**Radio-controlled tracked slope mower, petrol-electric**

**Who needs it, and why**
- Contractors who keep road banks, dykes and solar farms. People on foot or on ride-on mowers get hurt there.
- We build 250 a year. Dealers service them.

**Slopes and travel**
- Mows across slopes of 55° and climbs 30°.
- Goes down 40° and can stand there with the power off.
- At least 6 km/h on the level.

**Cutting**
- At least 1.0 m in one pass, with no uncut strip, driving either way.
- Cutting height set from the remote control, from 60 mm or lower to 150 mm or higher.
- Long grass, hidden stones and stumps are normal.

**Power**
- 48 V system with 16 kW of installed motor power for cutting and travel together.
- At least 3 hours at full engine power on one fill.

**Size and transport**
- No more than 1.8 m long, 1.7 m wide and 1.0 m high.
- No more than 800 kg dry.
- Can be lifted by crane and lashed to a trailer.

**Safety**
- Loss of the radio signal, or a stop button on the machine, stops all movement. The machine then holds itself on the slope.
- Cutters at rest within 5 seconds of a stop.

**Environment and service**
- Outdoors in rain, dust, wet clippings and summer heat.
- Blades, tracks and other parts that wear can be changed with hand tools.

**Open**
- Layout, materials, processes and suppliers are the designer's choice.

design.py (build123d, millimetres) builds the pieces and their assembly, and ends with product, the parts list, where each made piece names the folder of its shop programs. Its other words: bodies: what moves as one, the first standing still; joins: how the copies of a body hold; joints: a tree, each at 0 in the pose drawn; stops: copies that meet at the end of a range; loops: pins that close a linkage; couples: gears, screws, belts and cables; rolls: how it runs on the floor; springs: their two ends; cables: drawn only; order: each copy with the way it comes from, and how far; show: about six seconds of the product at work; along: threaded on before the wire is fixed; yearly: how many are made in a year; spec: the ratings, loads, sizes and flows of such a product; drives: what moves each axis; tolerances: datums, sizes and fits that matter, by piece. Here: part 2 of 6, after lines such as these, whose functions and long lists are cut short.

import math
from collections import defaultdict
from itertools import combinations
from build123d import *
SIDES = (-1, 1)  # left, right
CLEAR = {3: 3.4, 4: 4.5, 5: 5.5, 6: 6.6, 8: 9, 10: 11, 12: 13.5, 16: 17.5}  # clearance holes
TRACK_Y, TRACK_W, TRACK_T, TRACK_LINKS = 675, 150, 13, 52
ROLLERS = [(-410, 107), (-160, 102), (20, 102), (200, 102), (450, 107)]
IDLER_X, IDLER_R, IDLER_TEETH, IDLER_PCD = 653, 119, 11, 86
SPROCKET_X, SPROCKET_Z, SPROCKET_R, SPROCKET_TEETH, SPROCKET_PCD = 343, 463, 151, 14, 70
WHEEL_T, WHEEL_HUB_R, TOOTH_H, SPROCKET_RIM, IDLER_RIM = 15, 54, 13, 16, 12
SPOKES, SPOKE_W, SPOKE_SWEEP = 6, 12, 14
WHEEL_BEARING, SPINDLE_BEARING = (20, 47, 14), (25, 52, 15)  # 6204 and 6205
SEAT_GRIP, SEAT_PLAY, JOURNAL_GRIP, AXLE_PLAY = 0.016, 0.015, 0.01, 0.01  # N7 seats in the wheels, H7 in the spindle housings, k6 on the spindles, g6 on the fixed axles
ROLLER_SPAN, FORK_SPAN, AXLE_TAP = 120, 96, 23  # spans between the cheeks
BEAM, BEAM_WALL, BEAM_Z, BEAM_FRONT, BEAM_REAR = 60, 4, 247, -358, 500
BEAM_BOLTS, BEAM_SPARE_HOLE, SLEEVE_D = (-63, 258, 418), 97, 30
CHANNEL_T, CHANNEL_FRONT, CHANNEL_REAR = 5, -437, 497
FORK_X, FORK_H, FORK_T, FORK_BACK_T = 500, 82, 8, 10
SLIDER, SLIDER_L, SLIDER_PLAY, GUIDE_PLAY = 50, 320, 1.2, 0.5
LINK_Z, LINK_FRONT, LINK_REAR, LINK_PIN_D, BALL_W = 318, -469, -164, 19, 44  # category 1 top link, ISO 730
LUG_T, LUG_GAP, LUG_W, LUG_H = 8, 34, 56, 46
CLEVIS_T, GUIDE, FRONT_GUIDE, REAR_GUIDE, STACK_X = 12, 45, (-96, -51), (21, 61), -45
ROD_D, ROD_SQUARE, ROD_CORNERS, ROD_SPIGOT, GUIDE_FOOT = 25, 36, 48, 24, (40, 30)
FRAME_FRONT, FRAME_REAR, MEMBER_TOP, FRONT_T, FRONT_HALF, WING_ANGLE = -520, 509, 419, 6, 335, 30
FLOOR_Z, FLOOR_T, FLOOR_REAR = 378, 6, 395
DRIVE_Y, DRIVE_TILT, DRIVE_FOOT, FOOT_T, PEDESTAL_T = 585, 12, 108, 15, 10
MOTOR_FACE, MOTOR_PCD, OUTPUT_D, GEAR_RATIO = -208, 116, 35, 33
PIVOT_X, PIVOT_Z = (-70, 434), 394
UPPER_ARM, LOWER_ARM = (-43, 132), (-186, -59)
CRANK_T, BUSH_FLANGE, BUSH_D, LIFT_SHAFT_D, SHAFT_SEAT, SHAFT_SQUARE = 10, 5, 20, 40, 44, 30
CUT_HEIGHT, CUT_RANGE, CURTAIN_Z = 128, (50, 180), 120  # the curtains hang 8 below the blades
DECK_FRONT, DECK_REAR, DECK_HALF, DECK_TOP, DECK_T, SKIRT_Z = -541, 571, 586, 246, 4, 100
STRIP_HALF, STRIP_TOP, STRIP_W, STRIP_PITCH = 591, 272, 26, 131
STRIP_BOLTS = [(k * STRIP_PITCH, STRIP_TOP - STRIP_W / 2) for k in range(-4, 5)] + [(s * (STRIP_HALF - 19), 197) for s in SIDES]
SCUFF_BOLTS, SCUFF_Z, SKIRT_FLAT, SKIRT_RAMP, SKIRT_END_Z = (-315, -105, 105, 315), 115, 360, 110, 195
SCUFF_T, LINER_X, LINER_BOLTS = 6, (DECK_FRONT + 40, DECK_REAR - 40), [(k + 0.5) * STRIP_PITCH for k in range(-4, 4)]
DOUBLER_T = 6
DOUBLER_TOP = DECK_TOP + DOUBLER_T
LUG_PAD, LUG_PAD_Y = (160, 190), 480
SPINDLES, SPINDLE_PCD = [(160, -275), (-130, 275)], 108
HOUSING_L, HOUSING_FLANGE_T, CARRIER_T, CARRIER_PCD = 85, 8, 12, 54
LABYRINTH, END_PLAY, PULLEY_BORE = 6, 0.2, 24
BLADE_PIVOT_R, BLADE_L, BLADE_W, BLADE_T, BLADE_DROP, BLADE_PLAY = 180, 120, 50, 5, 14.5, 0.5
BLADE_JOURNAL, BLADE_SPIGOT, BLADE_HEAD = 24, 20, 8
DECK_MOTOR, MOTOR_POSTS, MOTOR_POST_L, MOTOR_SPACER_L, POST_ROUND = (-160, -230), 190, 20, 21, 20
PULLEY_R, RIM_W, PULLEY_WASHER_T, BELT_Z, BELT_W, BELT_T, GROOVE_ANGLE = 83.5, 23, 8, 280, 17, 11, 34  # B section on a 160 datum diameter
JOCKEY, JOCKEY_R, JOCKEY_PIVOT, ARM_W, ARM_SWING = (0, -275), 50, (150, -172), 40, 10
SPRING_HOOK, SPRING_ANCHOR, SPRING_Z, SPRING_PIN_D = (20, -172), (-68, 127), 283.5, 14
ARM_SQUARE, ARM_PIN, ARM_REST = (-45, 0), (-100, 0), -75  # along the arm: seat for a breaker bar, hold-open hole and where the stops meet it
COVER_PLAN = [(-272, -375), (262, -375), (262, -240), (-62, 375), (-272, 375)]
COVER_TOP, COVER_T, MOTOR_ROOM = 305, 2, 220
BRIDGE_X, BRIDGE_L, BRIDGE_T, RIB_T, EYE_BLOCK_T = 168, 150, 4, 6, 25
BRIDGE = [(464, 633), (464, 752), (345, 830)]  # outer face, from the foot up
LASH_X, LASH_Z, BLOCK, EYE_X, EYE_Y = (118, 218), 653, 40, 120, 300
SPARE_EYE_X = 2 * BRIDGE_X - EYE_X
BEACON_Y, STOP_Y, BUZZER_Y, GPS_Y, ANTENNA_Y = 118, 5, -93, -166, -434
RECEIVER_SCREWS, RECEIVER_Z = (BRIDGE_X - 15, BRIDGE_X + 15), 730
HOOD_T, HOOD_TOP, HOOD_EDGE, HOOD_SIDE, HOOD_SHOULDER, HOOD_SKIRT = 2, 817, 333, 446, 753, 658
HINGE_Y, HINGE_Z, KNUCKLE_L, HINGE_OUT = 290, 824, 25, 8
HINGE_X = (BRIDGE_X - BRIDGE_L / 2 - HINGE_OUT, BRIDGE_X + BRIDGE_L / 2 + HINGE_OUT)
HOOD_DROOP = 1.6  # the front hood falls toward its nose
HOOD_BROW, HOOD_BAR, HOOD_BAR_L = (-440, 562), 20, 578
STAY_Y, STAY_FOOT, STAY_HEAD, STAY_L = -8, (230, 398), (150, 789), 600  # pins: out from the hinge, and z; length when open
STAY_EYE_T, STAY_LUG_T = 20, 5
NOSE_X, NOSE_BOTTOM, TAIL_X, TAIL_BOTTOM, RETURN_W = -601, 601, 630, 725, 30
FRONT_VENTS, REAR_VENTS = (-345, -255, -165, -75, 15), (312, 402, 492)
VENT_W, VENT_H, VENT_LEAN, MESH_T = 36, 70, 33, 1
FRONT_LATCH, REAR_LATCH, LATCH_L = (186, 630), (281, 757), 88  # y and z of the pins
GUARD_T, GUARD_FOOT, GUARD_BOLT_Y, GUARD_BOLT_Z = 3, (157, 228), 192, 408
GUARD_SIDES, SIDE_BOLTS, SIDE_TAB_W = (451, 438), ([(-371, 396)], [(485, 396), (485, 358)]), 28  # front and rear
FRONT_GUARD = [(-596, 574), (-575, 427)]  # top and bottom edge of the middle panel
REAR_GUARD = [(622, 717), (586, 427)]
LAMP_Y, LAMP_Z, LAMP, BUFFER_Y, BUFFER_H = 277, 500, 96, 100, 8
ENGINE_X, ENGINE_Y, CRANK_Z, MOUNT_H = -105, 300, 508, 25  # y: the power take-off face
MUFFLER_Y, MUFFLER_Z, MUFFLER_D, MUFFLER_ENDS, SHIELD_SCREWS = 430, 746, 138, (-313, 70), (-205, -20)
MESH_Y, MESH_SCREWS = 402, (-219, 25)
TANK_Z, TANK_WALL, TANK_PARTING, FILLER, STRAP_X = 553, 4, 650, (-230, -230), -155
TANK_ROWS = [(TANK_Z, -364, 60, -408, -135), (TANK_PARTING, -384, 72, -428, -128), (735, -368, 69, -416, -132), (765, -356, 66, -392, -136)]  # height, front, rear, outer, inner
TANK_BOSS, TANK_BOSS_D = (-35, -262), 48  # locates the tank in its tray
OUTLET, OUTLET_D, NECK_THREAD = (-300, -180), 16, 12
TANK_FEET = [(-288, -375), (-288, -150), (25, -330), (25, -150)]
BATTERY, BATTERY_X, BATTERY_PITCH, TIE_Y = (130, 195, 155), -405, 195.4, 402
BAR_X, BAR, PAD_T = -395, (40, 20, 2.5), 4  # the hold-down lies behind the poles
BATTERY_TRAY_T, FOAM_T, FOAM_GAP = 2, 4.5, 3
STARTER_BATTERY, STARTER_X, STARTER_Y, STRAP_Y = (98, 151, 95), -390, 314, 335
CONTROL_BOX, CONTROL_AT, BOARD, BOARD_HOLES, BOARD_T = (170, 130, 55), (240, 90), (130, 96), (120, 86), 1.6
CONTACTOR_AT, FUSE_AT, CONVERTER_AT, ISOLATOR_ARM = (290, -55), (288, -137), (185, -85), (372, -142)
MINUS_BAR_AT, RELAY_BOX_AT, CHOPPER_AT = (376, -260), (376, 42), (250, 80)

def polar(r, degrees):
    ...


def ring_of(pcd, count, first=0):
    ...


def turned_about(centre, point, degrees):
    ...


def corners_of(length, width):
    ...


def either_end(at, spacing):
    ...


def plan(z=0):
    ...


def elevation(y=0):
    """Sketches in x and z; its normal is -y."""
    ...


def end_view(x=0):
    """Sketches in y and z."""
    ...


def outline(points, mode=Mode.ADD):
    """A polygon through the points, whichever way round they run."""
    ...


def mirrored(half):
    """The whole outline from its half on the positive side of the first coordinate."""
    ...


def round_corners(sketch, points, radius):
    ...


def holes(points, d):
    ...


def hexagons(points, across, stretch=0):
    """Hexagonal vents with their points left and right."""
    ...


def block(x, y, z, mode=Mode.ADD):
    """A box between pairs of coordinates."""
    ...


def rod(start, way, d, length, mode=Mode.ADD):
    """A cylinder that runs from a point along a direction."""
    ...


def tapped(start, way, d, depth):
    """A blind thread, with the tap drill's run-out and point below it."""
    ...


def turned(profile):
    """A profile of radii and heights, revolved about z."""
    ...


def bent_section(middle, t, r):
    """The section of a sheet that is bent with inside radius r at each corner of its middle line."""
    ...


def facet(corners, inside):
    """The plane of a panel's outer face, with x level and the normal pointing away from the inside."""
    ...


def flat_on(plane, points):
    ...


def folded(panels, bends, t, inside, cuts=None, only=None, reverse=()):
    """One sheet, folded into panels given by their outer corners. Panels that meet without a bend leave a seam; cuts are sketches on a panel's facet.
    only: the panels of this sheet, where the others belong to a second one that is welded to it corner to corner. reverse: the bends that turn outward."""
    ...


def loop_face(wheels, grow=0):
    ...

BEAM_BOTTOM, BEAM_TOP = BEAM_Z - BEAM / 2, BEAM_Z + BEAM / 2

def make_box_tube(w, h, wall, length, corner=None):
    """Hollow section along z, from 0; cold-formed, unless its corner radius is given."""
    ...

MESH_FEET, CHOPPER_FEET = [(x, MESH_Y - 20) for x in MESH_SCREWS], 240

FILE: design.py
def make_roller_channel():
    y, top, edge = (ROLLER_SPAN + CHANNEL_T) / 2, BEAM_Z - BEAM / 2 - CHANNEL_T / 2, 158
    lobes = []
    for k, (x, z) in enumerate(ROLLERS):
        lobes += [(CHANNEL_FRONT, z + 36) if k == 0 else (x - 54, edge), (x, z - 28), (CHANNEL_REAR, edge) if k == len(ROLLERS) - 1 else (x + 54, edge)]
    with BuildPart() as channel:
        extrude(end_view(CHANNEL_FRONT) * bent_section([(-y, 70), (-y, top), (y, top), (y, 70)], CHANNEL_T, 1.5 * CHANNEL_T), CHANNEL_REAR - CHANNEL_FRONT, dir=(1, 0, 0))
        with BuildSketch(elevation()) as cheek:
            outline([*lobes, (CHANNEL_REAR, top + CHANNEL_T), (CHANNEL_FRONT, top + CHANNEL_T)])
            round_corners(cheek, [p for p in lobes if p[1] < 100], 14.5)
            round_corners(cheek, [p for p in lobes if p[1] == edge], 30)
            holes(ROLLERS, CLEAR[10])
            with Locations((-283, 180), (325, 180)):
                SlotOverall(36, 24, mode=Mode.SUBTRACT)
            with Locations((BEAM_SPARE_HOLE, 179)):
                RectangleRounded(30, 26, 3, mode=Mode.SUBTRACT)
        extrude(amount=ROLLER_SPAN, both=True, mode=Mode.INTERSECT)
    return channel.part


def make_fork_back():
    with BuildPart() as back:
        with BuildSketch(end_view()):
            Rectangle(FORK_SPAN, FORK_H)
            holes([(0, 0)], 10)  # vents the tube
        extrude(amount=FORK_BACK_T)
    return back.part


def make_fork_cheek():
    """The axle is at the origin; +z is the outer face."""
    reach = IDLER_X - FORK_X
    with BuildPart() as cheek:
        with BuildSketch() as side:
            outline([(-24, -20), (reach - 20, -FORK_H / 2), (reach, -FORK_H / 2), (reach, FORK_H / 2), (reach - 20, FORK_H / 2), (-24, 20)])
            round_corners(side, [(-24, s * 20) for s in SIDES], 22)
        extrude(amount=FORK_T)
        with Locations((0, 0, FORK_T)):
            CounterSinkHole(CLEAR[10] / 2, 11.2, counter_sink_angle=90)
    return cheek.part


def make_slider():
    return make_box_tube(SLIDER, SLIDER, BEAM_WALL, SLIDER_L)


def make_lug(drop=LUG_H):
    """The pin is at the origin, the welded foot below it."""
    with BuildPart() as lug:
        with BuildSketch(elevation()):
            Circle(LUG_W / 2)
            Rectangle(LUG_W, drop, align=(Align.CENTER, Align.MAX))
            holes([(0, 0)], LINK_PIN_D + 0.3)
        extrude(amount=LUG_T / 2, both=True)
    return lug.part


make_clevis_cheek = make_actuator_lug = make_lug


def make_slider_lug():
    """Laps the slider's side."""
    return make_lug(LINK_Z - BEAM_Z + 5)


def pin_length(gap):
    return gap + 2 * LUG_T + 0.5


def make_link_pin(gap=LUG_GAP):
    r, length = LINK_PIN_D / 2, pin_length(gap)
    with BuildPart() as pin:
        add(turned([(0, -5), (13, -5), (14, -4), (14, 0), (r, 0), (r, length - 1), (r - 1, length), (0, length)]))
        tapped((0, 0, length), (0, 0, -1), 10, 20)
    return pin.part


def make_top_link_pin():
    return make_link_pin(SLIDER)


def make_clevis_back():
    with BuildPart() as back:
        with BuildSketch(end_view()):
            Rectangle(SLIDER + 2 * LUG_T, LUG_W)
            holes([(0, 0)], ROD_SPIGOT + 0.3)
        extrude(amount=CLEVIS_T)
    return back.part


ROD_X, ROD_THREAD, CENTRE_DEPTH = LINK_REAR + LUG_H, 27, 4


def make_spring_rod():
    """Its square runs in the front guide and bears on the discs. With the nut off it draws back into the guide, so the discs go in slack, and the nut sets their preload."""
    step, end, half = STACK_X - ROD_X, REAR_GUIDE[1] - ROD_X, ROD_SQUARE / 2
    spigot = [(0, 0), (ROD_SPIGOT / 2 - 0.5, 0), (ROD_SPIGOT / 2, 0.5), (ROD_SPIGOT / 2, CLEVIS_T)]
    tip = [(6.5, end), (6.5, end + 3), (8, end + 4.5), (8, end + ROD_THREAD - 1.5), (6.5, end + ROD_THREAD), (polar(CENTRE_DEPTH / math.cos(math.radians(30)), 30)[1], end + ROD_THREAD), (0, end + ROD_THREAD - CENTRE_DEPTH)]
    with BuildPart() as bar:
        add(turned([*spigot, (ROD_CORNERS / 2, CLEVIS_T), (ROD_CORNERS / 2, step), (ROD_D / 2, step), (ROD_D / 2, end - 1), (ROD_D / 2 - 1, end), *tip]))
        block((-half, half), (-half, half), (0, end + ROD_THREAD), Mode.INTERSECT)
    return bar.part


def make_guide_foot():
    with BuildPart() as foot:
        Box(*GUIDE_FOOT, LINK_Z - GUIDE / 2 - BEAM_TOP, align=(Align.CENTER, Align.CENTER, Align.MIN))
    return foot.part


def make_front_guide():
    return make_box_tube(GUIDE, GUIDE, BEAM_WALL, FRONT_GUIDE[1] - FRONT_GUIDE[0])


def make_rear_guide():
    bore, length = (ROD_D + GUIDE_PLAY) / 2, REAR_GUIDE[1] - REAR_GUIDE[0]
    return turned([(bore + 0.5, 0), (GUIDE / 2, 0), (GUIDE / 2, length), (bore, length), (bore, 0.5)])


HUB_FACE = TRACK_Y - WHEEL_T / 2 - DRIVE_Y
DRIVE_KEY = (10, 8, 80)  # DIN 6885 A


def keyway(plane, key, depth):
    with BuildSketch(plane) as slot:
        SlotOverall(key[2], key[0])
    extrude(slot.sketch, -depth, mode=Mode.SUBTRACT)


def make_drive_shaft():
    """Runs through the gearbox's hollow output; z = 0 is the gearbox's middle."""
    r = OUTPUT_D / 2 - 0.02
    with BuildPart() as shaft:
        add(turned([(0, -61), (r - 1, -61), (r, -60), (r, 62), (25, 62), (25, HUB_FACE - 12), (49, HUB_FACE - 12), (50, HUB_FACE - 11), (50, HUB_FACE), (22, HUB_FACE), (22, HUB_FACE + WHEEL_T - 1), (21, HUB_FACE + WHEEL_T), (0, HUB_FACE + WHEEL_T)]))
        for p in ring_of(SPROCKET_PCD, SPOKES):
            rod((*p, HUB_FACE), (0, 0, -1), 10, 12, Mode.SUBTRACT)
        tapped((0, 0, -61), (0, 0, 1), 12, 28)
        keyway(Plane((0, OUTPUT_D / 2, 0), x_dir=(0, 0, 1), z_dir=(0, 1, 0)), DRIVE_KEY, 5)
    return shaft.part


def make_flat_washer(bore, outside, t):
    with BuildPart() as washer:
        with BuildSketch():
            Circle(outside / 2)
            Circle(bore / 2, mode=Mode.SUBTRACT)
        extrude(amount=t)
    return washer.part


END_WASHER_T = 5


def make_end_washer():
    return make_flat_washer(13, 48, END_WASHER_T)


def make_pulley_washer():
    with BuildPart() as washer:
        add(make_flat_washer(CLEAR[10], 40, PULLEY_WASHER_T))
        with Locations((0, 0, PULLEY_WASHER_T)):
            CounterSinkHole(CLEAR[10] / 2, 11.2, counter_sink_angle=90)
    return washer.part


# ---------------------------------------------------------------- cutting deck

DECK_MIDDLE = (DECK_FRONT + DECK_REAR) / 2


def spindle_bolts():
    return [(x + a, y + b) for x, y in SPINDLES for a, b in ring_of(SPINDLE_PCD, 4, 45)]


def make_deck_shell():
    y, z = DECK_HALF - DECK_T / 2, DECK_TOP - DECK_T / 2
    with BuildPart() as shell:
        extrude(end_view(DECK_FRONT) * bent_section([(-y, SKIRT_Z), (-y, z), (y, z), (y, SKIRT_Z)], DECK_T, 6), DECK_REAR - DECK_FRONT, dir=(1, 0, 0))
        with BuildSketch(plan(DECK_TOP)):
            with Locations(*SPINDLES):
                Circle(40)
            with Locations(*spindle_bolts(), JOCKEY_PIVOT):
                Circle(CLEAR[10] / 2)
            with Locations(*[(x, y) for x in LINER_X for y in LINER_BOLTS]):
                Circle(CLEAR[8] / 2)
        extrude(amount=-DECK_T, mode=Mode.SUBTRACT)
        with BuildSketch(elevation()):
            with Locations(*[(x + DECK_MIDDLE, SCUFF_Z) for x in SCUFF_BOLTS]):
                Circle(CLEAR[8] / 2)
            for s, end in zip(SIDES, (DECK_FRONT, DECK_REAR)):  # the skirts rise toward both ends
                outline([(DECK_MIDDLE + s * SKIRT_FLAT, SKIRT_Z), (DECK_MIDDLE + s * (SKIRT_FLAT + SKIRT_RAMP), SKIRT_END_Z), (end, SKIRT_END_Z), (end, SKIRT_Z)])
        extrude(amount=DECK_HALF, both=True, mode=Mode.SUBTRACT)
    return shell.part


def make_deck_doubler():
    with BuildPart() as plate:
        with BuildSketch() as top:
            outline(COVER_PLAN)
            offset(amount=8)
            holes(SPINDLES, 75.4)
            holes([DECK_MOTOR], 2 * PULLEY_R + 30)  # lets the belt pass under the motor's pulley
            holes([*spindle_bolts(), JOCKEY_PIVOT], CLEAR[10])
            holes([turned_about(JOCKEY_PIVOT, ARM_PIN, ARM_SWING)], CLEAR[8])  # a pin through the arm holds the jockey back
        extrude(amount=DOUBLER_T)
    return plate.part


def make_deck_liner():
    """A wear strip, bolted under each end of the deck's top."""
    with BuildPart() as strip:
        with BuildSketch():
            RectangleRounded(40, 1000, 8)
            holes([(0, y) for y in LINER_BOLTS], CLEAR[8])
        extrude(amount=-DECK_T)
    return strip.part


def arch(half, top, bottom, radius):
    with BuildSketch() as shape:
        outline(mirrored([(half, top), (half, bottom)]))
        round_corners(shape, [(s * half, top) for s in SIDES], radius)
    return shape.sketch


def make_arch_strip(width, bottom):
    with BuildPart() as strip:
        with BuildSketch(end_view()):
            add(arch(STRIP_HALF, STRIP_TOP, bottom, 45))
            add(arch(STRIP_HALF - 34, STRIP_TOP - width, bottom - 1, 22), mode=Mode.SUBTRACT)
            holes(STRIP_BOLTS, CLEAR[8])
        extrude(amount=DECK_T)
    return strip.part


def make_deck_end():
    return make_arch_strip(STRIP_W + 14, 150)


def make_clamp_strip():
    return make_arch_strip(STRIP_W, 172)

def make_curtain():
    with BuildPart() as curtain:
        with BuildSketch(end_view()):
            add(arch(STRIP_HALF, STRIP_TOP, CURTAIN_Z, 45))
            with Locations(*[(k * STRIP_PITCH, CURTAIN_Z) for k in range(-4, 5)]):
                SlotOverall(230, 3, rotation=90, mode=Mode.SUBTRACT)
            holes(STRIP_BOLTS, CLEAR[8])
        extrude(amount=DECK_T)
    return curtain.part


def make_scuff_guard():
    with BuildPart() as guard:
        with BuildSketch(elevation()) as side:
            half = [(SKIRT_FLAT + 24, 18), (SKIRT_FLAT + 24, 0), (SKIRT_FLAT, -22)]
            outline(mirrored(half))
            round_corners(side, mirrored(half), 8)
            holes([(x, 0) for x in SCUFF_BOLTS], 8)
        extrude(amount=SCUFF_T / 2, both=True)
    return guard.part


def make_deck_lug():
    """Thinner than its bush is long, and wide in the eye: the play takes up the welded deck's tolerance."""
    drop = PIVOT_Z + LOWER_ARM[1] - DOUBLER_TOP
    with BuildPart() as lug:
        with BuildSketch(elevation()) as side:
            outline(mirrored([(21, 22), (28, 14 - drop), (60, 6 - drop), (60, -drop)]))
            round_corners(side, [(s * 21, 22) for s in SIDES], 20)
            round_corners(side, [(s * 28, 14 - drop) for s in SIDES], 12)
            holes([(0, 0)], BUSH_D + 0.5)
        extrude(amount=LUG_T / 2, both=True)
    return lug.part


def make_lug_pad():
    """Spreads a lug's load over the deck's top, from the doubler to the side fold."""
    with BuildPart() as pad:
        with BuildSketch():
            RectangleRounded(*LUG_PAD, 25)
        extrude(amount=DOUBLER_T)
    return pad.part


def make_motor_post():
    return make_flat_washer(10, POST_ROUND, MOTOR_POST_L)


def make_motor_spacer():
    """Stands loose on a post: with the inner one drawn out, the belt comes off and the motor stays."""
    return make_flat_washer(10.5, POST_ROUND, MOTOR_SPACER_L)


def make_cover_post():
    length = COVER_TOP - COVER_T - DOUBLER_TOP
    with BuildPart() as post:
        Cylinder(POST_ROUND / 2, length, align=(Align.CENTER, Align.CENTER, Align.MIN))
        tapped((0, 0, length), (0, 0, -1), 8, 20)
    return post.part


HOUSING_TOP = DOUBLER_TOP + HOUSING_FLANGE_T
CARRIER_TOP = CUT_HEIGHT + BLADE_T + BLADE_DROP + BLADE_PLAY + CARRIER_T
LOWER_BEARING_Z, UPPER_BEARING_Z = HOUSING_TOP - HOUSING_L + LABYRINTH, HOUSING_TOP - SPINDLE_BEARING[2]
SPINDLE_KEY, PULLEY_KEYWAY = (8, 7, 22), PULLEY_BORE / 2 + 3.3  # DIN 6885 A
PULLEY_H = BELT_Z + RIM_W / 2 - HOUSING_TOP
SPINDLE_KEY_Z = HOUSING_TOP + PULLEY_H / 2 - CARRIER_TOP


def make_spindle_housing():
    """The outer rings slide in their seats, and the shoulders are closer than the spacer is long: no load runs from one bearing to the other."""
    seat, width = (SPINDLE_BEARING[1] + SEAT_PLAY) / 2, SPINDLE_BEARING[2]
    floor = LOWER_BEARING_Z + width + END_PLAY - HOUSING_TOP
    with BuildPart() as housing:
        add(turned([(seat + 0.5, 0), (67, 0), (68, -1), (68, -HOUSING_FLANGE_T), (37.5, -HOUSING_FLANGE_T), (37.5, 1 - HOUSING_L), (36.5, -HOUSING_L), (seat + 0.5, -HOUSING_L), (seat, 0.5 - HOUSING_L), (seat, floor), (22.5, floor), (22.5, -width), (seat, -width), (seat, -0.5)]))
        with Locations(*ring_of(SPINDLE_PCD, 4, 45)):
            Hole(CLEAR[10] / 2)
    return housing.part


def make_spindle():
    """z = 0 is the face that the blade carrier is bolted to. A collar runs up into the housing's mouth and keeps grass off the lower seal; the shaft is relieved between its two journals.
    The flange is narrower than the deck's hole, so the spindle lifts out whole with its housing."""
    r, seat, collar = (SPINDLE_BEARING[0] + JOURNAL_GRIP) / 2, PULLEY_BORE / 2, SPINDLE_BEARING[1] / 2 - 0.5
    shoulder, upper, top = (z - CARRIER_TOP for z in (LOWER_BEARING_Z, UPPER_BEARING_Z, HOUSING_TOP + PULLEY_H - 1))
    lower_end, upper_end = shoulder + SPINDLE_BEARING[2] + 1, upper + SPINDLE_BEARING[2] - 0.5
    journals = [(r, shoulder), (r, lower_end), (r - 0.3, lower_end + 1), (r - 0.3, upper - 2), (r, upper - 1), (r, upper_end - 1), (seat, upper_end)]
    with BuildPart() as spindle:
        add(turned([(0, -6), (14.5, -6), (15, -5.5), (15, 0), (37, 0), (37, 13), (36, 14), (collar, 14), (collar, shoulder - 1.5), (16, shoulder - 1.5), (16, shoulder), *journals, (seat, top - 1), (seat - 1, top), (0, top)]))
        for p in ring_of(CARRIER_PCD, 4, 45):
            rod((*p, 0), (0, 0, 1), 10, 14, Mode.SUBTRACT)
        tapped((0, 0, top), (0, 0, -1), 10, 23)
        keyway(Plane((0, seat, SPINDLE_KEY_Z), x_dir=(0, 0, 1), z_dir=(0, 1, 0)), SPINDLE_KEY, 4)
    return spindle.part


def make_spindle_spacer():
    return make_flat_washer(26, 32, UPPER_BEARING_Z - LOWER_BEARING_Z - SPINDLE_BEARING[2])


def wedge_half(depth):
    return BELT_W / 2 - depth * math.tan(math.radians(GROOVE_ANGLE / 2))


def pulley_with(hub):
    """One B groove; z = 0 is the level of the spindle housings' tops."""
    middle, bore, depth = BELT_Z - HOUSING_TOP, PULLEY_BORE / 2 + 0.02, BELT_T + 4
    groove = [(PULLEY_R - d, middle + s * wedge_half(d)) for s, d in ((-1, 0), (-1, depth), (1, depth), (1, 0))]
    with BuildPart() as pulley:
        add(turned([(bore, hub[0][1]), *hub, *groove, (PULLEY_R, PULLEY_H), (bore, PULLEY_H)]))
        block((0, PULLEY_KEYWAY), (-SPINDLE_KEY[0] / 2, SPINDLE_KEY[0] / 2), (0, PULLEY_H), Mode.SUBTRACT)
    return pulley.part


def make_pulley():
    return pulley_with([(16.5, 0), (16.5, 2), (26, 2), (26, PULLEY_H - RIM_W), (PULLEY_R, PULLEY_H - RIM_W)])


def make_motor_pulley():
    return pulley_with([(PULLEY_R, PULLEY_H - RIM_W)])


BELT_WHEELS = [(*DECK_MOTOR, PULLEY_R - BELT_T), (*JOCKEY, -JOCKEY_R - BELT_T), *[(*p, PULLEY_R - BELT_T) for p in SPINDLES]]


def make_belt():
    path = loop_face(BELT_WHEELS).face().outer_wire()
    inward = (path % 0).cross(Vector(0, 0, 1))
    inward *= 1 if loop_face(BELT_WHEELS).face().is_inside(path @ 0 + inward) else -1
    with BuildPart() as belt:
        with BuildSketch(Plane(path @ 0, x_dir=-inward, z_dir=path % 0)):
            outline([(u, s * (wedge_half(BELT_T - u) - 0.02)) for u, s in ((0, -1), (BELT_T, -1), (BELT_T, 1), (0, 1))])
        sweep(path=path)
    return belt.part


ARM_Z = DOUBLER_TOP + BUSH_FLANGE + 0.2
ARM_STOPS = [turned_about(JOCKEY_PIVOT, (ARM_REST, -s * (ARM_W + POST_ROUND) / 2), s * ARM_SWING) for s in SIDES]  # the first catches the arm when the belt is off


def make_jockey_arm():
    """Turns about the origin; a spring at its knee presses the jockey on the back of the belt's slack run."""
    knee, tip = (tuple(Vector(*p) - Vector(*JOCKEY_PIVOT))[:2] for p in (SPRING_HOOK, JOCKEY))
    with BuildPart() as arm:
        with BuildSketch():
            with BuildLine():
                Polyline((0, 0), knee, tip)
                offset(amount=ARM_W / 2)
            make_face()
            holes([(0, 0)], BUSH_D + 0.1)
            holes([knee], SPRING_PIN_D + 0.3)
            holes([tip], 10)
            holes([ARM_PIN], CLEAR[8])
            with Locations(ARM_SQUARE):
                RectangleRounded(13, 13, 1, mode=Mode.SUBTRACT)  # takes a 1/2 inch square drive
        extrude(amount=CRANK_T)
    return arm.part


SPRING_GROOVE_D = 10


def make_spring_pin():
    r, root = SPRING_PIN_D / 2, SPRING_GROOVE_D / 2
    return turned([(0, 0), (r, 0), (r, 24), (root, 24), (root, 34), (r, 34), (r, 38), (r - 1, 39), (0, 39)])


def make_blade_carrier():
    with BuildPart() as carrier:
        with BuildSketch() as cross:
            with PolarLocations(0, 4):
                add(loop_face([(0, 0, 48), (BLADE_PIVOT_R, 0, 24)]))
            round_corners(cross, ring_of(120, 4, 45), 40)
            holes([(0, 0)], 30.2)
            holes(ring_of(CARRIER_PCD, 4, 45), CLEAR[10])
            holes(ring_of(2 * BLADE_PIVOT_R, 4), BLADE_SPIGOT)
        extrude(amount=-CARRIER_T)
    return carrier.part


def make_blade_bush():
    """Hardened. Its spigot takes the blade's pull in the carrier, its head holds the blade up and shrouds the screw's; z runs down from the carrier."""
    spigot, neck, top = BLADE_SPIGOT / 2 - 0.06, BLADE_T + BLADE_PLAY, BLADE_T + BLADE_PLAY + BLADE_HEAD
    return turned([(6.25, 1 - CARRIER_T), (spigot - 0.5, 1 - CARRIER_T), (spigot, 1.5 - CARRIER_T), (spigot, 0), (BLADE_JOURNAL / 2, 0), (BLADE_JOURNAL / 2, neck), (21, neck), (21, top - 4), (17, top), (13.44, top), (6.25, top - 7.19)])


BEVEL, BEVEL_FROM, BLADE_TIP = 30, 66, BLADE_L - 1
CRANK_X, OFFSET_RISE = (34, 56), 8


def blade_bevel(z):
    """Grinds the leading edge from BEVEL_FROM to the tip."""
    with BuildSketch(end_view(BEVEL_FROM)) as wedge:
        run = (BLADE_T + 1) / math.tan(math.radians(BEVEL))
        outline([(BLADE_W / 2, z), (BLADE_W / 2, z + BLADE_T + 1), (BLADE_W / 2 - run, z + BLADE_T + 1)])
    extrude(wedge.sketch, BLADE_L, mode=Mode.SUBTRACT)


def blade_plan(trailing):
    with BuildSketch() as shape:
        Circle(BLADE_W / 2)
        outline([(0, BLADE_W / 2), (BLADE_TIP, BLADE_W / 2), *trailing, (0, -BLADE_W / 2)])
        holes([(0, 0)], BLADE_JOURNAL + 0.4)
    return shape.sketch


def cranked_blade(edge_z, trailing):
    """z = 0 is the cutting height. The eye lies under the carrier and the edge is cranked down from it, so nothing of the pivot hangs below the cut."""
    eye, edge = BLADE_DROP + BLADE_T / 2, edge_z + BLADE_T / 2
    extrude(elevation() * bent_section([(-BLADE_W, eye), (CRANK_X[0], eye), (CRANK_X[1], edge), (BLADE_TIP, edge)], BLADE_T, 20), BLADE_W / 2, both=True)
    extrude(blade_plan(trailing), 2 * BLADE_DROP, mode=Mode.INTERSECT)
    blade_bevel(edge_z)


def make_offset_blade():
    """Without a wing, and set higher to cut the clippings a second time."""
    with BuildPart() as blade:
        cranked_blade(OFFSET_RISE, [(BLADE_TIP, -BLADE_W / 2)])
    return blade.part


def make_lift_blade():
    """A low wing at the trailing edge stands the grass up."""
    z, wing = BLADE_T / 2, 76
    with BuildPart() as blade:
        cranked_blade(0, [(BLADE_TIP, -8), (wing - 6, -8), (wing - 12, -BLADE_W / 2)])
        extrude(end_view(wing) * bent_section([(-6, z), (-13, z), (-36, z + 8)], BLADE_T, 20), BLADE_TIP - wing - 4, dir=(1, 0, 0))
    return blade.part


COVER_POSTS, GUARD_POSTS = [(-245, 325), (-195, -85), (235, -352), *ARM_STOPS], [(x, -357) for x in (-225, -95)]
COVER_FRONT, COVER_LEFT = COVER_PLAN[0]
COVER_NOOK = (DECK_MOTOR[0] + MOTOR_ROOM / 2, DECK_MOTOR[1] + MOTOR_ROOM / 2)


def skirt_under(*points):
    return [(*p, COVER_TOP) for p in points] + [(*p, DOUBLER_TOP + 1) for p in (points[-1], points[0])]


def screw_holes(points):
    with BuildSketch() as drilled:
        with Locations(*points):
            Circle(CLEAR[8] / 2)
    return drilled.sketch


def make_belt_cover():
    """Open at the motor's corner: with the deck lowered it lifts over the pulleys and slides out at the rear."""
    edge = [(COVER_NOOK[0], COVER_LEFT), *COVER_PLAN[1:], (COVER_FRONT, COVER_NOOK[1])]
    skirts = {k: skirt_under(a, b) for k, (a, b) in enumerate(zip(edge, edge[1:]))}
    return folded({"top": [(*p, COVER_TOP) for p in (*edge, COVER_NOOK)], **skirts}, [("top", k) for k in skirts], COVER_T, (-50, -50, DECK_TOP), {"top": [screw_holes(COVER_POSTS)]})


def make_motor_guard():
    """Closes the belt cover's corner round the deck motor, and lets the belt's heat out."""
    corner, rear, inner = COVER_PLAN[0], COVER_NOOK[0] - 1, DECK_MOTOR[1] - MOTOR_ROOM / 2
    panels = {"top": [(*p, COVER_TOP) for p in (corner, (rear, COVER_LEFT), (rear, inner), (COVER_FRONT, inner))],
              "side": skirt_under(corner, (rear, COVER_LEFT)), "front": skirt_under(corner, (COVER_FRONT, inner), (COVER_FRONT, COVER_NOOK[1] - 1))}
    with BuildSketch() as vents:
        with Locations(*flat_on(facet(panels["front"], (0, 0, DECK_TOP)), [(COVER_FRONT, DECK_MOTOR[1] + 22 * k, BELT_Z) for k in range(-4, 5)])):
            SlotOverall(32, 8, rotation=90)
    return folded(panels, [("side", "top"), ("side", "front")], COVER_T, (0, 0, DECK_TOP), {"top": [screw_holes(GUARD_POSTS)], "front": [vents.sketch]})


# ---------------------------------------------------------------- bridge, hoods and guards

INSIDE = (0, 0, 560)  # a point within the bodywork
BRIDGE_TOP = BRIDGE[2][1]


def both_sides(panels, bends):
    """Adds the left side's panels and bends to the right side's, whose names begin with 'right'."""
    left = lambda name: name.replace("right", "left")
    panels = panels | {left(name): [(x, -y, z) for x, y, z in corners] for name, corners in panels.items() if "right" in name}
    return panels, bends + [(left(a), left(b)) for a, b in bends if "right" in a + b]


def across(half):
    """A panel that spans the machine, from its right-hand corners."""
    return half + [(x, -y, z) for x, y, z in half[::-1]]


def bridge_outline(inset):
    (side, foot), (_, shoulder), (edge, top) = BRIDGE
    slope = math.atan2(top - shoulder, side - edge)
    return [(side - inset, foot), (side - inset, shoulder - inset * math.tan(math.pi / 4 - slope / 2)), (edge - inset * math.tan(slope / 2), top - inset)]


def make_bridge():
    half = bridge_outline(BRIDGE_T / 2)
    (side, _), (_, shoulder), (edge, top) = BRIDGE
    with BuildPart() as bridge:
        extrude(end_view(BRIDGE_X) * bent_section(mirrored(half), BRIDGE_T, 6), BRIDGE_L / 2, both=True)
        for x, y, d in [*[(x, s * EYE_Y, CLEAR[d]) for x, d in ((EYE_X, 16), (SPARE_EYE_X, 8)) for s in SIDES], (BRIDGE_X, STOP_Y, 22.3), *[(BRIDGE_X, y, CLEAR[12]) for y in (BEACON_Y, BUZZER_Y, GPS_Y)]]:
            rod((x, y, top), (0, 0, -1), d, BRIDGE_T, Mode.SUBTRACT)
        for x in LASH_X:
            rod((x, -side, LASH_Z), (0, 1, 0), CLEAR[12], 2 * side, Mode.SUBTRACT)
        for x in RECEIVER_SCREWS:
            rod((x, -side, RECEIVER_Z), (0, 1, 0), CLEAR[6], BRIDGE_T, Mode.SUBTRACT)
        normal = Vector(0, shoulder - top, side - edge).normalized()
        through = Vector(BRIDGE_X, ANTENNA_Y, shoulder + (side + ANTENNA_Y) * (top - shoulder) / (side - edge) - 2.4)
        rod(through - normal * 5, normal, 22, 10, Mode.SUBTRACT)
    return bridge.part


def make_bridge_rib():
    """Closes the bridge's front or rear edge."""
    outer = bridge_outline(BRIDGE_T)
    with BuildPart() as rib:
        with BuildSketch(end_view()) as face:
            outline(mirrored(outer) + mirrored([(-y, z) for y, z in bridge_outline(36)]))
            round_corners(face, mirrored(outer[1:]), 6)
        extrude(amount=RIB_T / 2, both=True)
    return rib.part


def make_eye_block():
    """Takes a lifting eye's thread, and leads its pull into both ribs."""
    with BuildPart() as bar:
        Box(BRIDGE_L - 2 * RIB_T, BLOCK, EYE_BLOCK_T, align=(Align.CENTER, Align.CENTER, Align.MAX))
        for x, d in ((EYE_X, 16), (SPARE_EYE_X, 8)):
            rod((x - BRIDGE_X, 0, 0), (0, 0, -1), d, EYE_BLOCK_T, Mode.SUBTRACT)
    return bar.part


def make_stop_guard():
    with BuildPart() as guard:
        extrude(end_view() * bent_section([(-50, 30), (-50, 1.5), (50, 1.5), (50, 30)], 3, 3), 36, both=True)
        with BuildSketch(elevation()) as wing:
            outline(mirrored([(36, -1), (36, 16), (24, 28)]))
        extrude(amount=60, both=True, mode=Mode.INTERSECT)
        Hole(22.3 / 2)
    return guard.part


def make_bridge_knuckle():
    return make_flat_washer(6.2, 2 * HINGE_OUT, KNUCKLE_L)


def make_hood_knuckle():
    return make_flat_washer(6.2, 2 * (HINGE_Z - HOOD_TOP), KNUCKLE_L)


def make_hood_bar():
    """Stiffens a hood's edge under its knuckles."""
    return make_box_tube(HOOD_BAR, HOOD_BAR, 2, HOOD_BAR_L)


def hood_rib(k):
    """Runs under a hood's top from the bar to the brow, and carries the stay's pin; x = 0 is the hinge."""
    start, end, top = HOOD_BAR - 2, abs(HOOD_BROW[k] - HINGE_X[k]) - 15, HOOD_TOP - HOOD_T
    pin, z = STAY_HEAD
    lobe = [(pin + 20, z - 12), (pin - 20, z - 12)]
    with BuildPart() as rib:
        with BuildSketch(elevation()) as side:
            outline([(start, top), (end, top), (end, top - 12), *lobe, (start, top - HOOD_BAR)])
            round_corners(side, lobe, 40)
            holes([STAY_HEAD], CLEAR[8])
        extrude(amount=STAY_LUG_T / 2, both=True)
    return rib.part


def make_front_hood_rib():
    return hood_rib(0)


def make_rear_hood_rib():
    return hood_rib(1)


def vent_plane(x, s, depth=0):
    """On a hood's side slope, or so deep under it; x runs rearward and y up the slope."""
    outward = Vector(0, s * (HOOD_TOP - HOOD_SHOULDER), HOOD_SIDE - HOOD_EDGE).normalized()
    return Plane(Vector(x, s * (HOOD_EDGE + HOOD_SIDE) / 2, (HOOD_TOP + HOOD_SHOULDER) / 2) - outward * depth, x_dir=(1, 0, 0), z_dir=outward * -s)


def vent_corners(margin=0):
    half_w, half_h = VENT_W / 2 + margin, VENT_H / 2 + margin
    return [(u * half_w + v * half_h * VENT_LEAN / VENT_H, v * half_h) for u, v in ((-1, -1), (1, -1), (1, 1), (-1, 1))]


def hood_vents(slope, xs):
    """Leaning windows up a side slope."""
    plane, s = facet(slope, INSIDE), math.copysign(1, slope[0][1])
    with BuildSketch() as windows:
        for x in xs:
            outline(flat_on(plane, [vent_plane(x, s).from_local_coords(p) for p in vent_corners()]))
        fillet(windows.vertices(), 2)
    return windows.sketch


def make_vent_mesh():
    """Tacked behind a vent; turned over, it serves the other side."""
    cells = [(5.2 * column, 6 * (row + column % 2 / 2)) for column in range(-7, 8) for row in range(-6, 7)]
    with BuildPart() as mesh:
        with BuildSketch() as patch:
            outline(vent_corners(10))
            fillet(patch.vertices(), 4)
            add(hexagons([(x, y) for x, y in cells if abs(y) < VENT_H / 2 and abs(x - y * VENT_LEAN / VENT_H) < VENT_W / 2], 4.8), mode=Mode.SUBTRACT)
        extrude(amount=MESH_T / 2, both=True)
    return mesh.part


def hood_top_cuts(hinge_x):
    with BuildSketch() as notches:
        with Locations(*[(hinge_x, s * (HINGE_Y + KNUCKLE_L / 2 + 3)) for s in SIDES]):
            RectangleRounded(24, KNUCKLE_L + 11, 3)
    return notches.sketch


def latch_holes(panel, x, y, z):
    plane = facet(panel, INSIDE)
    with BuildSketch() as drilled:
        with Locations(*flat_on(plane, [(x, s * y + w, z) for s in SIDES for w in (-22, 22)])):
            Circle(CLEAR[5] / 2)
    return drilled.sketch


def hood_sheet(panels, bends, cuts, inside_z, end):
    """A hood is two sheets: the top with its sides, and the faceted end."""
    top = ("top", "left slope", "right slope", "left skirt", "right skirt")
    return folded(panels, bends, HOOD_T, (0, 0, inside_z), cuts, [name for name in panels if (name in top) != end])


def make_front_hood(end=False):
    back, brow = HINGE_X[0] + 4, (HOOD_BROW[0], HOOD_EDGE, HOOD_TOP)
    nose, chin = (NOSE_X, HOOD_EDGE, HOOD_TOP + NOSE_X - brow[0]), (NOSE_X, HOOD_EDGE, NOSE_BOTTOM)
    shoulder = (-415, HOOD_SIDE, HOOD_SHOULDER)
    cheek, jaw = (-490, HOOD_SIDE, HOOD_SHOULDER - 490 - shoulder[0]), (-490, HOOD_SIDE, 624)
    seam = (shoulder[0], HOOD_SIDE, HOOD_SKIRT)
    panels, bends = both_sides({
        "top": across([(back, HOOD_EDGE, HOOD_TOP), brow]),
        "slope": across([brow, nose]),
        "nose": across([nose, chin, (NOSE_X, 150, NOSE_BOTTOM)]),
        "return": across([(NOSE_X, 150, NOSE_BOTTOM), (NOSE_X + RETURN_W, 150, NOSE_BOTTOM)]),
        "right slope": [(back, HOOD_EDGE, HOOD_TOP), brow, shoulder, (back, HOOD_SIDE, HOOD_SHOULDER)],
        "right corner": [brow, nose, cheek, shoulder],
        "right cheek": [nose, chin, jaw, cheek],
        "right gusset": [shoulder, cheek, jaw, (-459, HOOD_SIDE, jaw[2]), (-426, HOOD_SIDE, HOOD_SKIRT), seam],
    }, [("slope", "nose"), ("nose", "return"), ("top", "right slope"), ("slope", "right corner"), ("right corner", "right cheek"), ("right corner", "right gusset")])
    on_slope = lambda x, y: (x, y, HOOD_TOP - (y - HOOD_EDGE) * (HOOD_TOP - HOOD_SHOULDER) / (HOOD_SIDE - HOOD_EDGE))
    panels["right slope"] = [(back, HOOD_EDGE, HOOD_TOP), brow, shoulder, on_slope(-398, HOOD_SIDE), on_slope(-398, 385), on_slope(-365, 352), on_slope(back, 352)]  # open round the muffler
    panels["left skirt"] = [(back, -HOOD_SIDE, HOOD_SHOULDER), (shoulder[0], -HOOD_SIDE, HOOD_SHOULDER), (shoulder[0] + 1, -HOOD_SIDE, HOOD_SKIRT), (back - 4, -HOOD_SIDE, HOOD_SKIRT)]
    with BuildSketch() as air_window:
        with Locations((ENGINE_X - 8, 170)):
            RectangleRounded(285, 260, 25)
    cuts = {"top": [air_window.sketch, hood_top_cuts(HINGE_X[0])], "left slope": [hood_vents(panels["left slope"], FRONT_VENTS)], "nose": [latch_holes(panels["nose"], NOSE_X, *FRONT_LATCH)]}
    return hood_sheet(panels, bends + [("left slope", "left skirt")], cuts, 700, end)


def make_hood_nose():
    return make_front_hood(end=True)


def make_rear_hood(end=False):
    front, brow = HINGE_X[1] - 4, (HOOD_BROW[1], HOOD_EDGE, HOOD_TOP)
    tail, chin, shoulder = (TAIL_X, HOOD_EDGE, 780), (TAIL_X, HOOD_EDGE, TAIL_BOTTOM), (545, HOOD_SIDE, HOOD_SHOULDER)
    cheek = (563, HOOD_SIDE, HOOD_SHOULDER + (563 - shoulder[0]) * (tail[2] - HOOD_TOP) / (TAIL_X - brow[0]))
    jaw = (563, HOOD_SIDE, 693)
    panels, bends = both_sides({
        "top": across([(front, HOOD_EDGE, HOOD_TOP), brow]),
        "slope": across([brow, tail]),
        "tail": across([tail, chin, (TAIL_X, 150, TAIL_BOTTOM)]),
        "return": across([(TAIL_X, 150, TAIL_BOTTOM), (TAIL_X - RETURN_W, 150, TAIL_BOTTOM)]),
        "right slope": [(front, HOOD_EDGE, HOOD_TOP), brow, shoulder, (front, HOOD_SIDE, HOOD_SHOULDER)],
        "right skirt": [(front, HOOD_SIDE, HOOD_SHOULDER), shoulder, cheek, jaw, (474, HOOD_SIDE, 632), (426, HOOD_SIDE, HOOD_SKIRT), (front, HOOD_SIDE, HOOD_SKIRT)],
        "right corner": [brow, tail, cheek, shoulder],
        "right cheek": [tail, chin, jaw, cheek],
    }, [("slope", "tail"), ("tail", "return"), ("top", "right slope"), ("right slope", "right skirt"), ("slope", "right corner"), ("tail", "right cheek")])
    cuts = {"top": [hood_top_cuts(HINGE_X[1])], "tail": [latch_holes(panels["tail"], TAIL_X, *REAR_LATCH)], **{name: [hood_vents(panels[name], REAR_VENTS)] for name in ("left slope", "right slope")}}
    return hood_sheet(panels, bends, cuts, 740, end)


def make_hood_tail():
    return make_rear_hood(end=True)


FRONT_HOOD_PLACE = Pos(HINGE_X[0], 0, HINGE_Z) * Rot(0, -HOOD_DROOP, 0) * Pos(-HINGE_X[0], 0, -HINGE_Z)


def on_guard(guard, y, z):
    """A point on the outer face of a guard's middle panel."""
    (x0, z0), (x1, z1) = guard
    return x0 + (x1 - x0) * (z - z0) / (z1 - z0), y, z


def guard_face(guard, y, z):
    """A plane on the middle panel's outer face, with y up the panel and z out of it."""
    plane = facet([on_guard(guard, 0, 400), on_guard(guard, 100, 400), on_guard(guard, 0, 500)], INSIDE)
    return Plane(on_guard(guard, y, z), x_dir=plane.x_dir, z_dir=plane.z_dir)


def keeper_z(guard):
    pin = (FRONT_HOOD_PLACE * Pos(NOSE_X, 0, FRONT_LATCH[1])).position.Z if guard is FRONT_GUARD else REAR_LATCH[1]
    return round(pin - LATCH_L + 26)

def make_guard(guard, frame_x, folds, corner, side_bolts, side_points, windows, vents, cell, corner_vents, side_vents, latch_y):
    """A leaning middle panel with two feet and a top flange, a corner panel and a side panel each way. The side panels' tabs keep it from leaning."""
    (_, top_z), (_, bottom_z) = guard
    out, side_y = math.copysign(1, frame_x), corner[1]
    top, bottom = on_guard(guard, folds[0], top_z), on_guard(guard, folds[1], bottom_z)
    slant = facet([top, bottom, corner], INSIDE)
    on_corner = lambda y, z: (top[0] - (slant.z_dir.Y * (y - top[1]) + slant.z_dir.Z * (z - top[2])) / slant.z_dir.X, y, z)
    heel = on_corner(side_y, bottom_z)
    toe = [on_guard(guard, y, bottom_z) for y in GUARD_FOOT[::-1]]
    tab_x, (bolt_x, bolt_z) = frame_x + out * GUARD_T, side_bolts[-1]
    instep = [(tab_x, y, bottom_z) for y in GUARD_FOOT]
    side_tab = [(bolt_x + out * s * SIDE_TAB_W / 2, z) for s, z in ((1, bottom_z), (1, bolt_z - 15), (-1, bolt_z - 15))]
    lip = on_guard(guard, 150, top_z)
    panels, bends = both_sides({
        "middle": across([lip, top, bottom, *toe, on_guard(guard, GUARD_FOOT[0], 476), on_guard(guard, 62, 476), on_guard(guard, 25, 452)]),
        "flange": across([lip, (lip[0] - out * 34, lip[1], top_z)]),
        "right foot": [*toe, *instep],
        "right tab": [*instep, *[(tab_x, y, z) for y, z in ((GUARD_FOOT[1], 412), (GUARD_BOLT_Y + 16, 396), (GUARD_BOLT_Y - 16, 396), (GUARD_FOOT[0], 412))]],
        "right corner": [top, bottom, heel, corner],
        "right side": [corner, heel, *[(x, side_y, z) for x, z in side_tab + side_points]],
    }, [("middle", "flange"), ("middle", "right foot"), ("right foot", "right tab"), ("middle", "right corner"), ("right corner", "right side")])
    face, cuts = facet(panels["middle"], INSIDE), {}
    middle = lambda points: flat_on(face, [on_guard(guard, y, z) for y, z in points])
    low, high = LAMP_Z - LAMP / 2 - 6, LAMP_Z + LAMP / 2 + 4
    with BuildSketch() as openings:
        for s in SIDES:
            outline(middle([(s * (LAMP_Y - LAMP / 2 - 4), low), (s * 345, low), (s * 345, high), (s * (LAMP_Y - LAMP / 2 - 4), high)]))
        for window in windows:
            outline(middle(window))
        with Locations(*middle([(s * latch_y + w, keeper_z(guard)) for s in SIDES for w in (-22, 22)])):
            Circle(CLEAR[5] / 2)
    cuts["middle"] = [openings.sketch, hexagons(middle(vents), *cell)]
    with BuildSketch() as buffer_holes:
        with Locations(*[(lip[0] - out * 20, s * BUFFER_Y) for s in SIDES]):
            Circle(CLEAR[6] / 2)
    cuts["flange"] = [buffer_holes.sketch]
    for s, name in zip(SIDES, ("left", "right")):
        slanted = lambda points: flat_on(facet(panels[f"{name} corner"], INSIDE), [(x, s * y, z) for x, y, z in (on_corner(*p) for p in points)])
        with BuildSketch() as window:
            outline(slanted([(280, low), (342, low), (412, high), (280, high)]))
        cuts[f"{name} corner"] = [window.sketch, hexagons(slanted(corner_vents), 14, 12)]
        cuts[f"{name} side"] = [hexagons(flat_on(facet(panels[f"{name} side"], INSIDE), [(heel[0] - out * 27, s * side_y, z) for z in side_vents]), 14, 10)]
        for panel, points, d in ((f"{name} tab", [(tab_x, s * GUARD_BOLT_Y, GUARD_BOLT_Z)], CLEAR[8]), (f"{name} side", [(x, s * side_y, z) for x, z in side_bolts], CLEAR[12])):
            with BuildSketch() as bolts:
                with Locations(*flat_on(facet(panels[panel], INSIDE), points)):
                    Circle(d / 2)
            cuts.setdefault(panel, []).append(bolts.sketch)
    return folded(panels, bends, GUARD_T, (0, 0, 500), cuts, reverse=[bend for bend in bends if "tab" in bend[1]])


def honeycomb(top_z, rows, half):
    """Staggered vents, fewer toward the top and bottom rows."""
    return [(33 * k, top_z - 10.5 * row) for row in range(rows) for k in range(-5, 6) if (k + row) % 2 and abs(33 * k) <= half - 33 * (row in (0, rows - 1))]


def make_front_guard():
    corner = [(y, z + 28 * k) for y, z, count in ((420, 443, 4), (396, 457, 3), (372, 443, 2)) for k in range(count)]
    return make_guard(FRONT_GUARD, FRAME_FRONT, (330, 330), (-484, GUARD_SIDES[0], 596), SIDE_BOLTS[0], [(-357, 445), (-432, 520), (-440, 596)], [], honeycomb(546, 6, 140), (15, 14), corner, [460], FRONT_LATCH[0])


def make_rear_guard():
    """Two angled slots and a stepped honeycomb let the coolers' air out."""
    switch = [(-221, 681), (-203, 695), (-100, 695), (-81, 678), (-81, 600), (-100, 580), (-200, 580), (-221, 600)]
    slots = [[(79, 680), (218, 680), (218, 655), (123, 655), (123, 602), (79, 626)], [(133, 646), (218, 646), (218, 627), (148, 627), (148, 587), (133, 596)]]
    pitch, rise, bottom = 32.5, 14.5, 497
    cells = [(k * pitch, bottom + row * rise) for k in range(-5, 6) for row in range(5 if abs(k) == 1 else 4) if (k + row) % 2]
    corner = [(374, 445), (412, 446), (394, 465), (418, 483), (416, 514)]
    return make_guard(REAR_GUARD, FRAME_REAR, (325, 302), (560, GUARD_SIDES[1], 686), SIDE_BOLTS[1], [(471, 626)], [switch, *slots], cells, (17, 16), corner, range(448, 550, 30), REAR_LATCH[0])


def make_lamp_bracket():
    """Welded square to a guard's inner face, under a lamp."""
    with BuildPart() as bracket:
        with BuildSketch() as top:
            outline(mirrored([(24, 0), (24, 38)]))
            round_corners(top, [(s * 24, 38) for s in SIDES], 10)
            holes([(0, 18)], CLEAR[8])
        extrude(amount=-BRIDGE_T)
    return bracket.part


def make_engine_guard():
    y, top = MESH_Y - 1, 612
    with BuildPart() as guard:
        extrude(end_view(-235) * bent_section([(y - 34, FLOOR_Z + 1), (y, FLOOR_Z + 1), (y, top), (y - 45, top)], 2, 2), 305, dir=(1, 0, 0))
        with BuildSketch(elevation(MESH_Y)):
            outline([(-232, FLOOR_Z - 1), (-205, FLOOR_Z - 1), (-205, 402), (0, 402), (0, FLOOR_Z - 1), (45, FLOOR_Z - 1), (45, 400), (67, 425), (67, 580), (40, 600), (40, top + 2), (-190, top + 2), (-190, 600), (-232, 550)])
        extrude(amount=50, mode=Mode.INTERSECT)
        for p in MESH_FEET:
            rod((*p, FLOOR_Z), (0, 0, 1), CLEAR[6], 2, Mode.SUBTRACT)
        mesh = [(-79 + 13 * k, 505 + 15 * (row + k % 2 / 2)) for k in range(-10, 11) for row in range(-6, 6)]
        extrude(elevation(MESH_Y + 1) * hexagons([(x, z) for x, z in mesh if abs(x + 79) + abs(z - 503) < 188], 12), 4, dir=(0, -1, 0), mode=Mode.SUBTRACT)
    return guard.part


SHIELD_R, SHIELD_T = 76, 1.5


def make_heat_shield():
    """Three facets over the muffler, whose axis is the x axis."""
    r = SHIELD_R + SHIELD_T / 2
    line = [(-26, r), *[polar(r / math.cos(math.radians(20)), a) for a in (70, 30)]]
    line.append(tuple(Vector(*line[-1]) + Vector(*polar(44, -80)))[:2])
    with BuildPart() as shield:
        extrude(end_view(-118) * bent_section(line, SHIELD_T, 2), 163, both=True)
        for angle, slots in ((50, [(-118 + s * 85, v, 125) for s in SIDES for v in (-11, 11)]), (10, [(-118, -4, 290)])):
            normal = Vector(0, *polar(1, angle))
            with BuildSketch(Plane(normal * r, x_dir=(1, 0, 0), z_dir=normal)):
                for x, v, length in slots:
                    with Locations((x, v)):
                        SlotOverall(length, 8)
            extrude(amount=SHIELD_T, both=True, mode=Mode.SUBTRACT)
        for x in SHIELD_SCREWS:
            rod((x, 0, SHIELD_R), (0, 0, 1), CLEAR[6], SHIELD_T, Mode.SUBTRACT)
    return shield.part


# ---------------------------------------------------------------- tank and carriers

NECK_D, FILLER_D, TANK_TOP = 64, 46, TANK_ROWS[-1][0]
NECK_SPIGOT, NECK_FLANGE, NECK_L = 56, (76, 3), 22
NECK_TOP = TANK_TOP + NECK_L


def tank_row(k, inset):
    """A level section, moved in square to the leaning walls."""
    z, *sides = TANK_ROWS[k]
    rise = inset * ((k == 0) - (k == len(TANK_ROWS) - 1))
    neighbours = [row for row in TANK_ROWS[max(k - 1, 0):k + 2] if row[0] != z]
    leans = [[(row[n + 1] - side) / (row[0] - z) for row in neighbours] for n, side in enumerate(sides)]
    return z + rise, *(side + lean[0] * rise - s * inset * sum(math.hypot(1, a) for a in lean) / len(lean) for side, lean, s in zip(sides, leans, SIDES * 2))


def tank_body(inset=0):
    """Lofted through level sections, widest at the mould's parting."""
    with BuildPart() as body:
        for z, front, rear, outer, inner in (tank_row(k, inset) for k in range(len(TANK_ROWS))):
            with BuildSketch(plan(z)):
                with Locations(((front + rear) / 2, (outer + inner) / 2)):
                    RectangleRounded(rear - front, inner - outer, 22 - inset)
        loft(ruled=True)
        ends = body.faces().sort_by(Axis.Z)
        fillet(ends[0].edges() + ends[-1].edges(), 12 - inset)
        rod((*TANK_BOSS, TANK_Z - 10 + inset), (0, 0, 1), TANK_BOSS_D - 2 * inset, 20)
        for n, radius in ((1, 2 + inset), (0, 5 - inset)):  # the boss's root and its end
            fillet(body.edges().filter_by(GeomType.CIRCLE).filter_by(lambda e: e.is_closed).sort_by(Axis.Z)[n], radius)
    return body.part


def make_fuel_tank():
    with BuildPart() as tank:
        add(tank_body())
        add(tank_body(TANK_WALL), mode=Mode.SUBTRACT)
        rod((*FILLER, TANK_TOP), (0, 0, -1), NECK_SPIGOT, 10, Mode.SUBTRACT)
        rod((*OUTLET, TANK_TOP), (0, 0, -1), OUTLET_D, 10, Mode.SUBTRACT)
    return tank.part


def make_filler_neck():
    """Spin-welded into the tank by its flange, whose underside is z = 0. It carries the cap's M64 x 4 thread."""
    r, bore, spigot, (flange, t) = NECK_D / 2, FILLER_D / 2, NECK_SPIGOT / 2 - 0.1, NECK_FLANGE
    return turned([(bore, -TANK_WALL), (spigot - 1, -TANK_WALL), (spigot, 1 - TANK_WALL), (spigot, 0), (flange / 2, 0), (flange / 2, t), (r, t), (r, NECK_L - 2), (r - 2, NECK_L), (bore, NECK_L)])


def hat(plane, ends, foot, low, high, t, r, width):
    """A top hat section standing on two feet that point outward."""
    a, b = ends[0] + t / 2, ends[1] - t / 2
    extrude(plane * bent_section([(ends[0] - foot, low + t / 2), (a, low + t / 2), (a, high - t / 2), (b, high - t / 2), (b, low + t / 2), (ends[1] + foot, low + t / 2)], t, r), width / 2, both=True)


def make_tank_tray():
    """Bridges the deck motor."""
    (front, left), (rear, right) = TANK_FEET[0], TANK_FEET[-1]
    t, low = 3, FLOOR_Z + 1.5
    with BuildPart() as tray:
        line = [(front - 18, low), (front + 20, low), (front + 20, TANK_Z - t / 2), (rear - 20, TANK_Z - t / 2), (rear - 20, low), (rear + 18, low)]
        extrude(elevation((left + right) / 2) * bent_section(line, t, t), (right - left) / 2 + 15, both=True)
        for p in TANK_FEET:
            rod((*p, FLOOR_Z), (0, 0, 1), CLEAR[6], t, Mode.SUBTRACT)
        rod((*TANK_BOSS, TANK_Z), (0, 0, -1), TANK_BOSS_D + 4, t, Mode.SUBTRACT)
        with BuildSketch(end_view(rear - 20)):
            with Locations((DECK_MOTOR[1], 470)):
                RectangleRounded(170, 120, 15)
        extrude(amount=t, both=True, mode=Mode.SUBTRACT)
        block((rear - 20 - t, rear + 20), (left - 15, TANK_FEET[2][1] - 15), (FLOOR_Z, TANK_Z - 25), Mode.SUBTRACT)  # way for the actuator
    return tray.part


BAR_T, STRAP_T, BATTERY_TOP = 6, 2.5, FLOOR_Z + BATTERY_TRAY_T + BATTERY[2]
BAR_ENDS, BAR_TOP, STARTER_Z = (-TIE_Y - 13, STARTER_Y - STARTER_BATTERY[1] / 2 - 1), BATTERY_TOP + PAD_T + BAR[1], BATTERY_TOP + PAD_T + BAR_T
STRAP_SCREWS = either_end((STARTER_X, STRAP_Y), STARTER_BATTERY[0] + 34)


def make_battery_bar():
    """A hollow section, stiff enough to press its rubber pad on the batteries; the starter tray carries it on to the right tie rod."""
    with BuildPart() as bar:
        add(make_box_tube(*BAR, BAR_ENDS[1] - BAR_ENDS[0]))
        rod((0, -BAR[1], -TIE_Y - BAR_ENDS[0]), (0, 1, 0), CLEAR[8], 2 * BAR[1], Mode.SUBTRACT)
    return bar.part


def make_battery_pad():
    with BuildPart() as pad:
        with BuildSketch():
            Rectangle(BAR[0] - 4 * BAR[2], 4 * BATTERY_PITCH - 12)
        extrude(amount=PAD_T)
    return pad.part


def make_starter_tray():
    """Welded to the hold-down bar's end, which locates the starter battery; a folded lip keeps it from sliding out."""
    lip, half = STARTER_Y + STARTER_BATTERY[1] / 2 + BAR_T / 2 + 1, STARTER_BATTERY[0] / 2 - 6
    with BuildPart() as tray:
        with BuildSketch():
            outline([(STARTER_X + x, y) for x, y in ((-half, BAR_ENDS[1]), (half, BAR_ENDS[1]), (half, lip - 2 * BAR_T), (-half, lip - 2 * BAR_T))])
            with Locations((STARTER_X, STRAP_Y)):
                RectangleRounded(STRAP_SCREWS[1][0] - STRAP_SCREWS[0][0] + 22, 30, 8)
            with Locations((BAR_X - 2, TIE_Y - 12)):
                RectangleRounded(40, 50, 8)
            holes(STRAP_SCREWS, 5)
            holes([(BAR_X, TIE_Y)], CLEAR[8])
        extrude(amount=BAR_T)
        extrude(end_view(STARTER_X + half) * bent_section([(lip - 3 * BAR_T, BAR_T / 2), (lip + BAR_T, BAR_T / 2), (lip + BAR_T, 40)], BAR_T, BAR_T), 24, dir=(-1, 0, 0))
    return tray.part


BANK_ROOM = (BATTERY[0] - 2 + 2 * FOAM_GAP, 3 * BATTERY_PITCH + BATTERY[1] - 2 + 2 * FOAM_GAP)  # the cases are 2 narrower than their lids


def make_battery_tray():
    x, y = (size / 2 + BATTERY_TRAY_T for size in BANK_ROOM)
    base = [(-x, -y, 0), (x, -y, 0), (x, y, 0), (-x, y, 0)]
    panels = {"base": base, **{k: [a, b, (*b[:2], 40), (*a[:2], 40)] for k, (a, b) in enumerate(zip(base, base[1:] + base[:1]))}}
    return folded(panels, [("base", k) for k in range(len(base))], BATTERY_TRAY_T, (0, 0, 20))


def make_battery_strap():
    half = STARTER_BATTERY[0] / 2 + STRAP_T + 0.5
    with BuildPart() as strap:
        hat(elevation(), (-half, half), 23, 0, STARTER_BATTERY[2] + STRAP_T, STRAP_T, STRAP_T, 30)
        for x, _ in STRAP_SCREWS:
            rod((x - STARTER_X, 0, 0), (0, 0, 1), CLEAR[5], STRAP_T, Mode.SUBTRACT)
    return strap.part


CONTROL_FEET = [(CONTROL_AT[0] + x, CONTROL_AT[1] + y) for x, y in corners_of(CONTROL_BOX[0] + 20, CONTROL_BOX[1] - 40)]
CONTACTOR_FEET, FUSE_FEET, CONVERTER_FEET, MINUS_BAR_FEET, RELAY_BOX_FEET = 76, 108, 132, 136, 86
SMALL_UNIT_FEET = either_end(CONTACTOR_AT, CONTACTOR_FEET) + either_end(FUSE_AT, FUSE_FEET)
SMALL_UNIT_FEET += [(x, y + s * span / 2) for (x, y), span in ((CONVERTER_AT, CONVERTER_FEET), (MINUS_BAR_AT, MINUS_BAR_FEET), (RELAY_BOX_AT, RELAY_BOX_FEET)) for s in SIDES]
ARM_FEET = [(ISOLATOR_ARM[0], ISOLATOR_ARM[1] + s * 25) for s in SIDES]
SHELF_WAYS, SHELF_WAY_D = [(368, -35), (368, 120)], 36
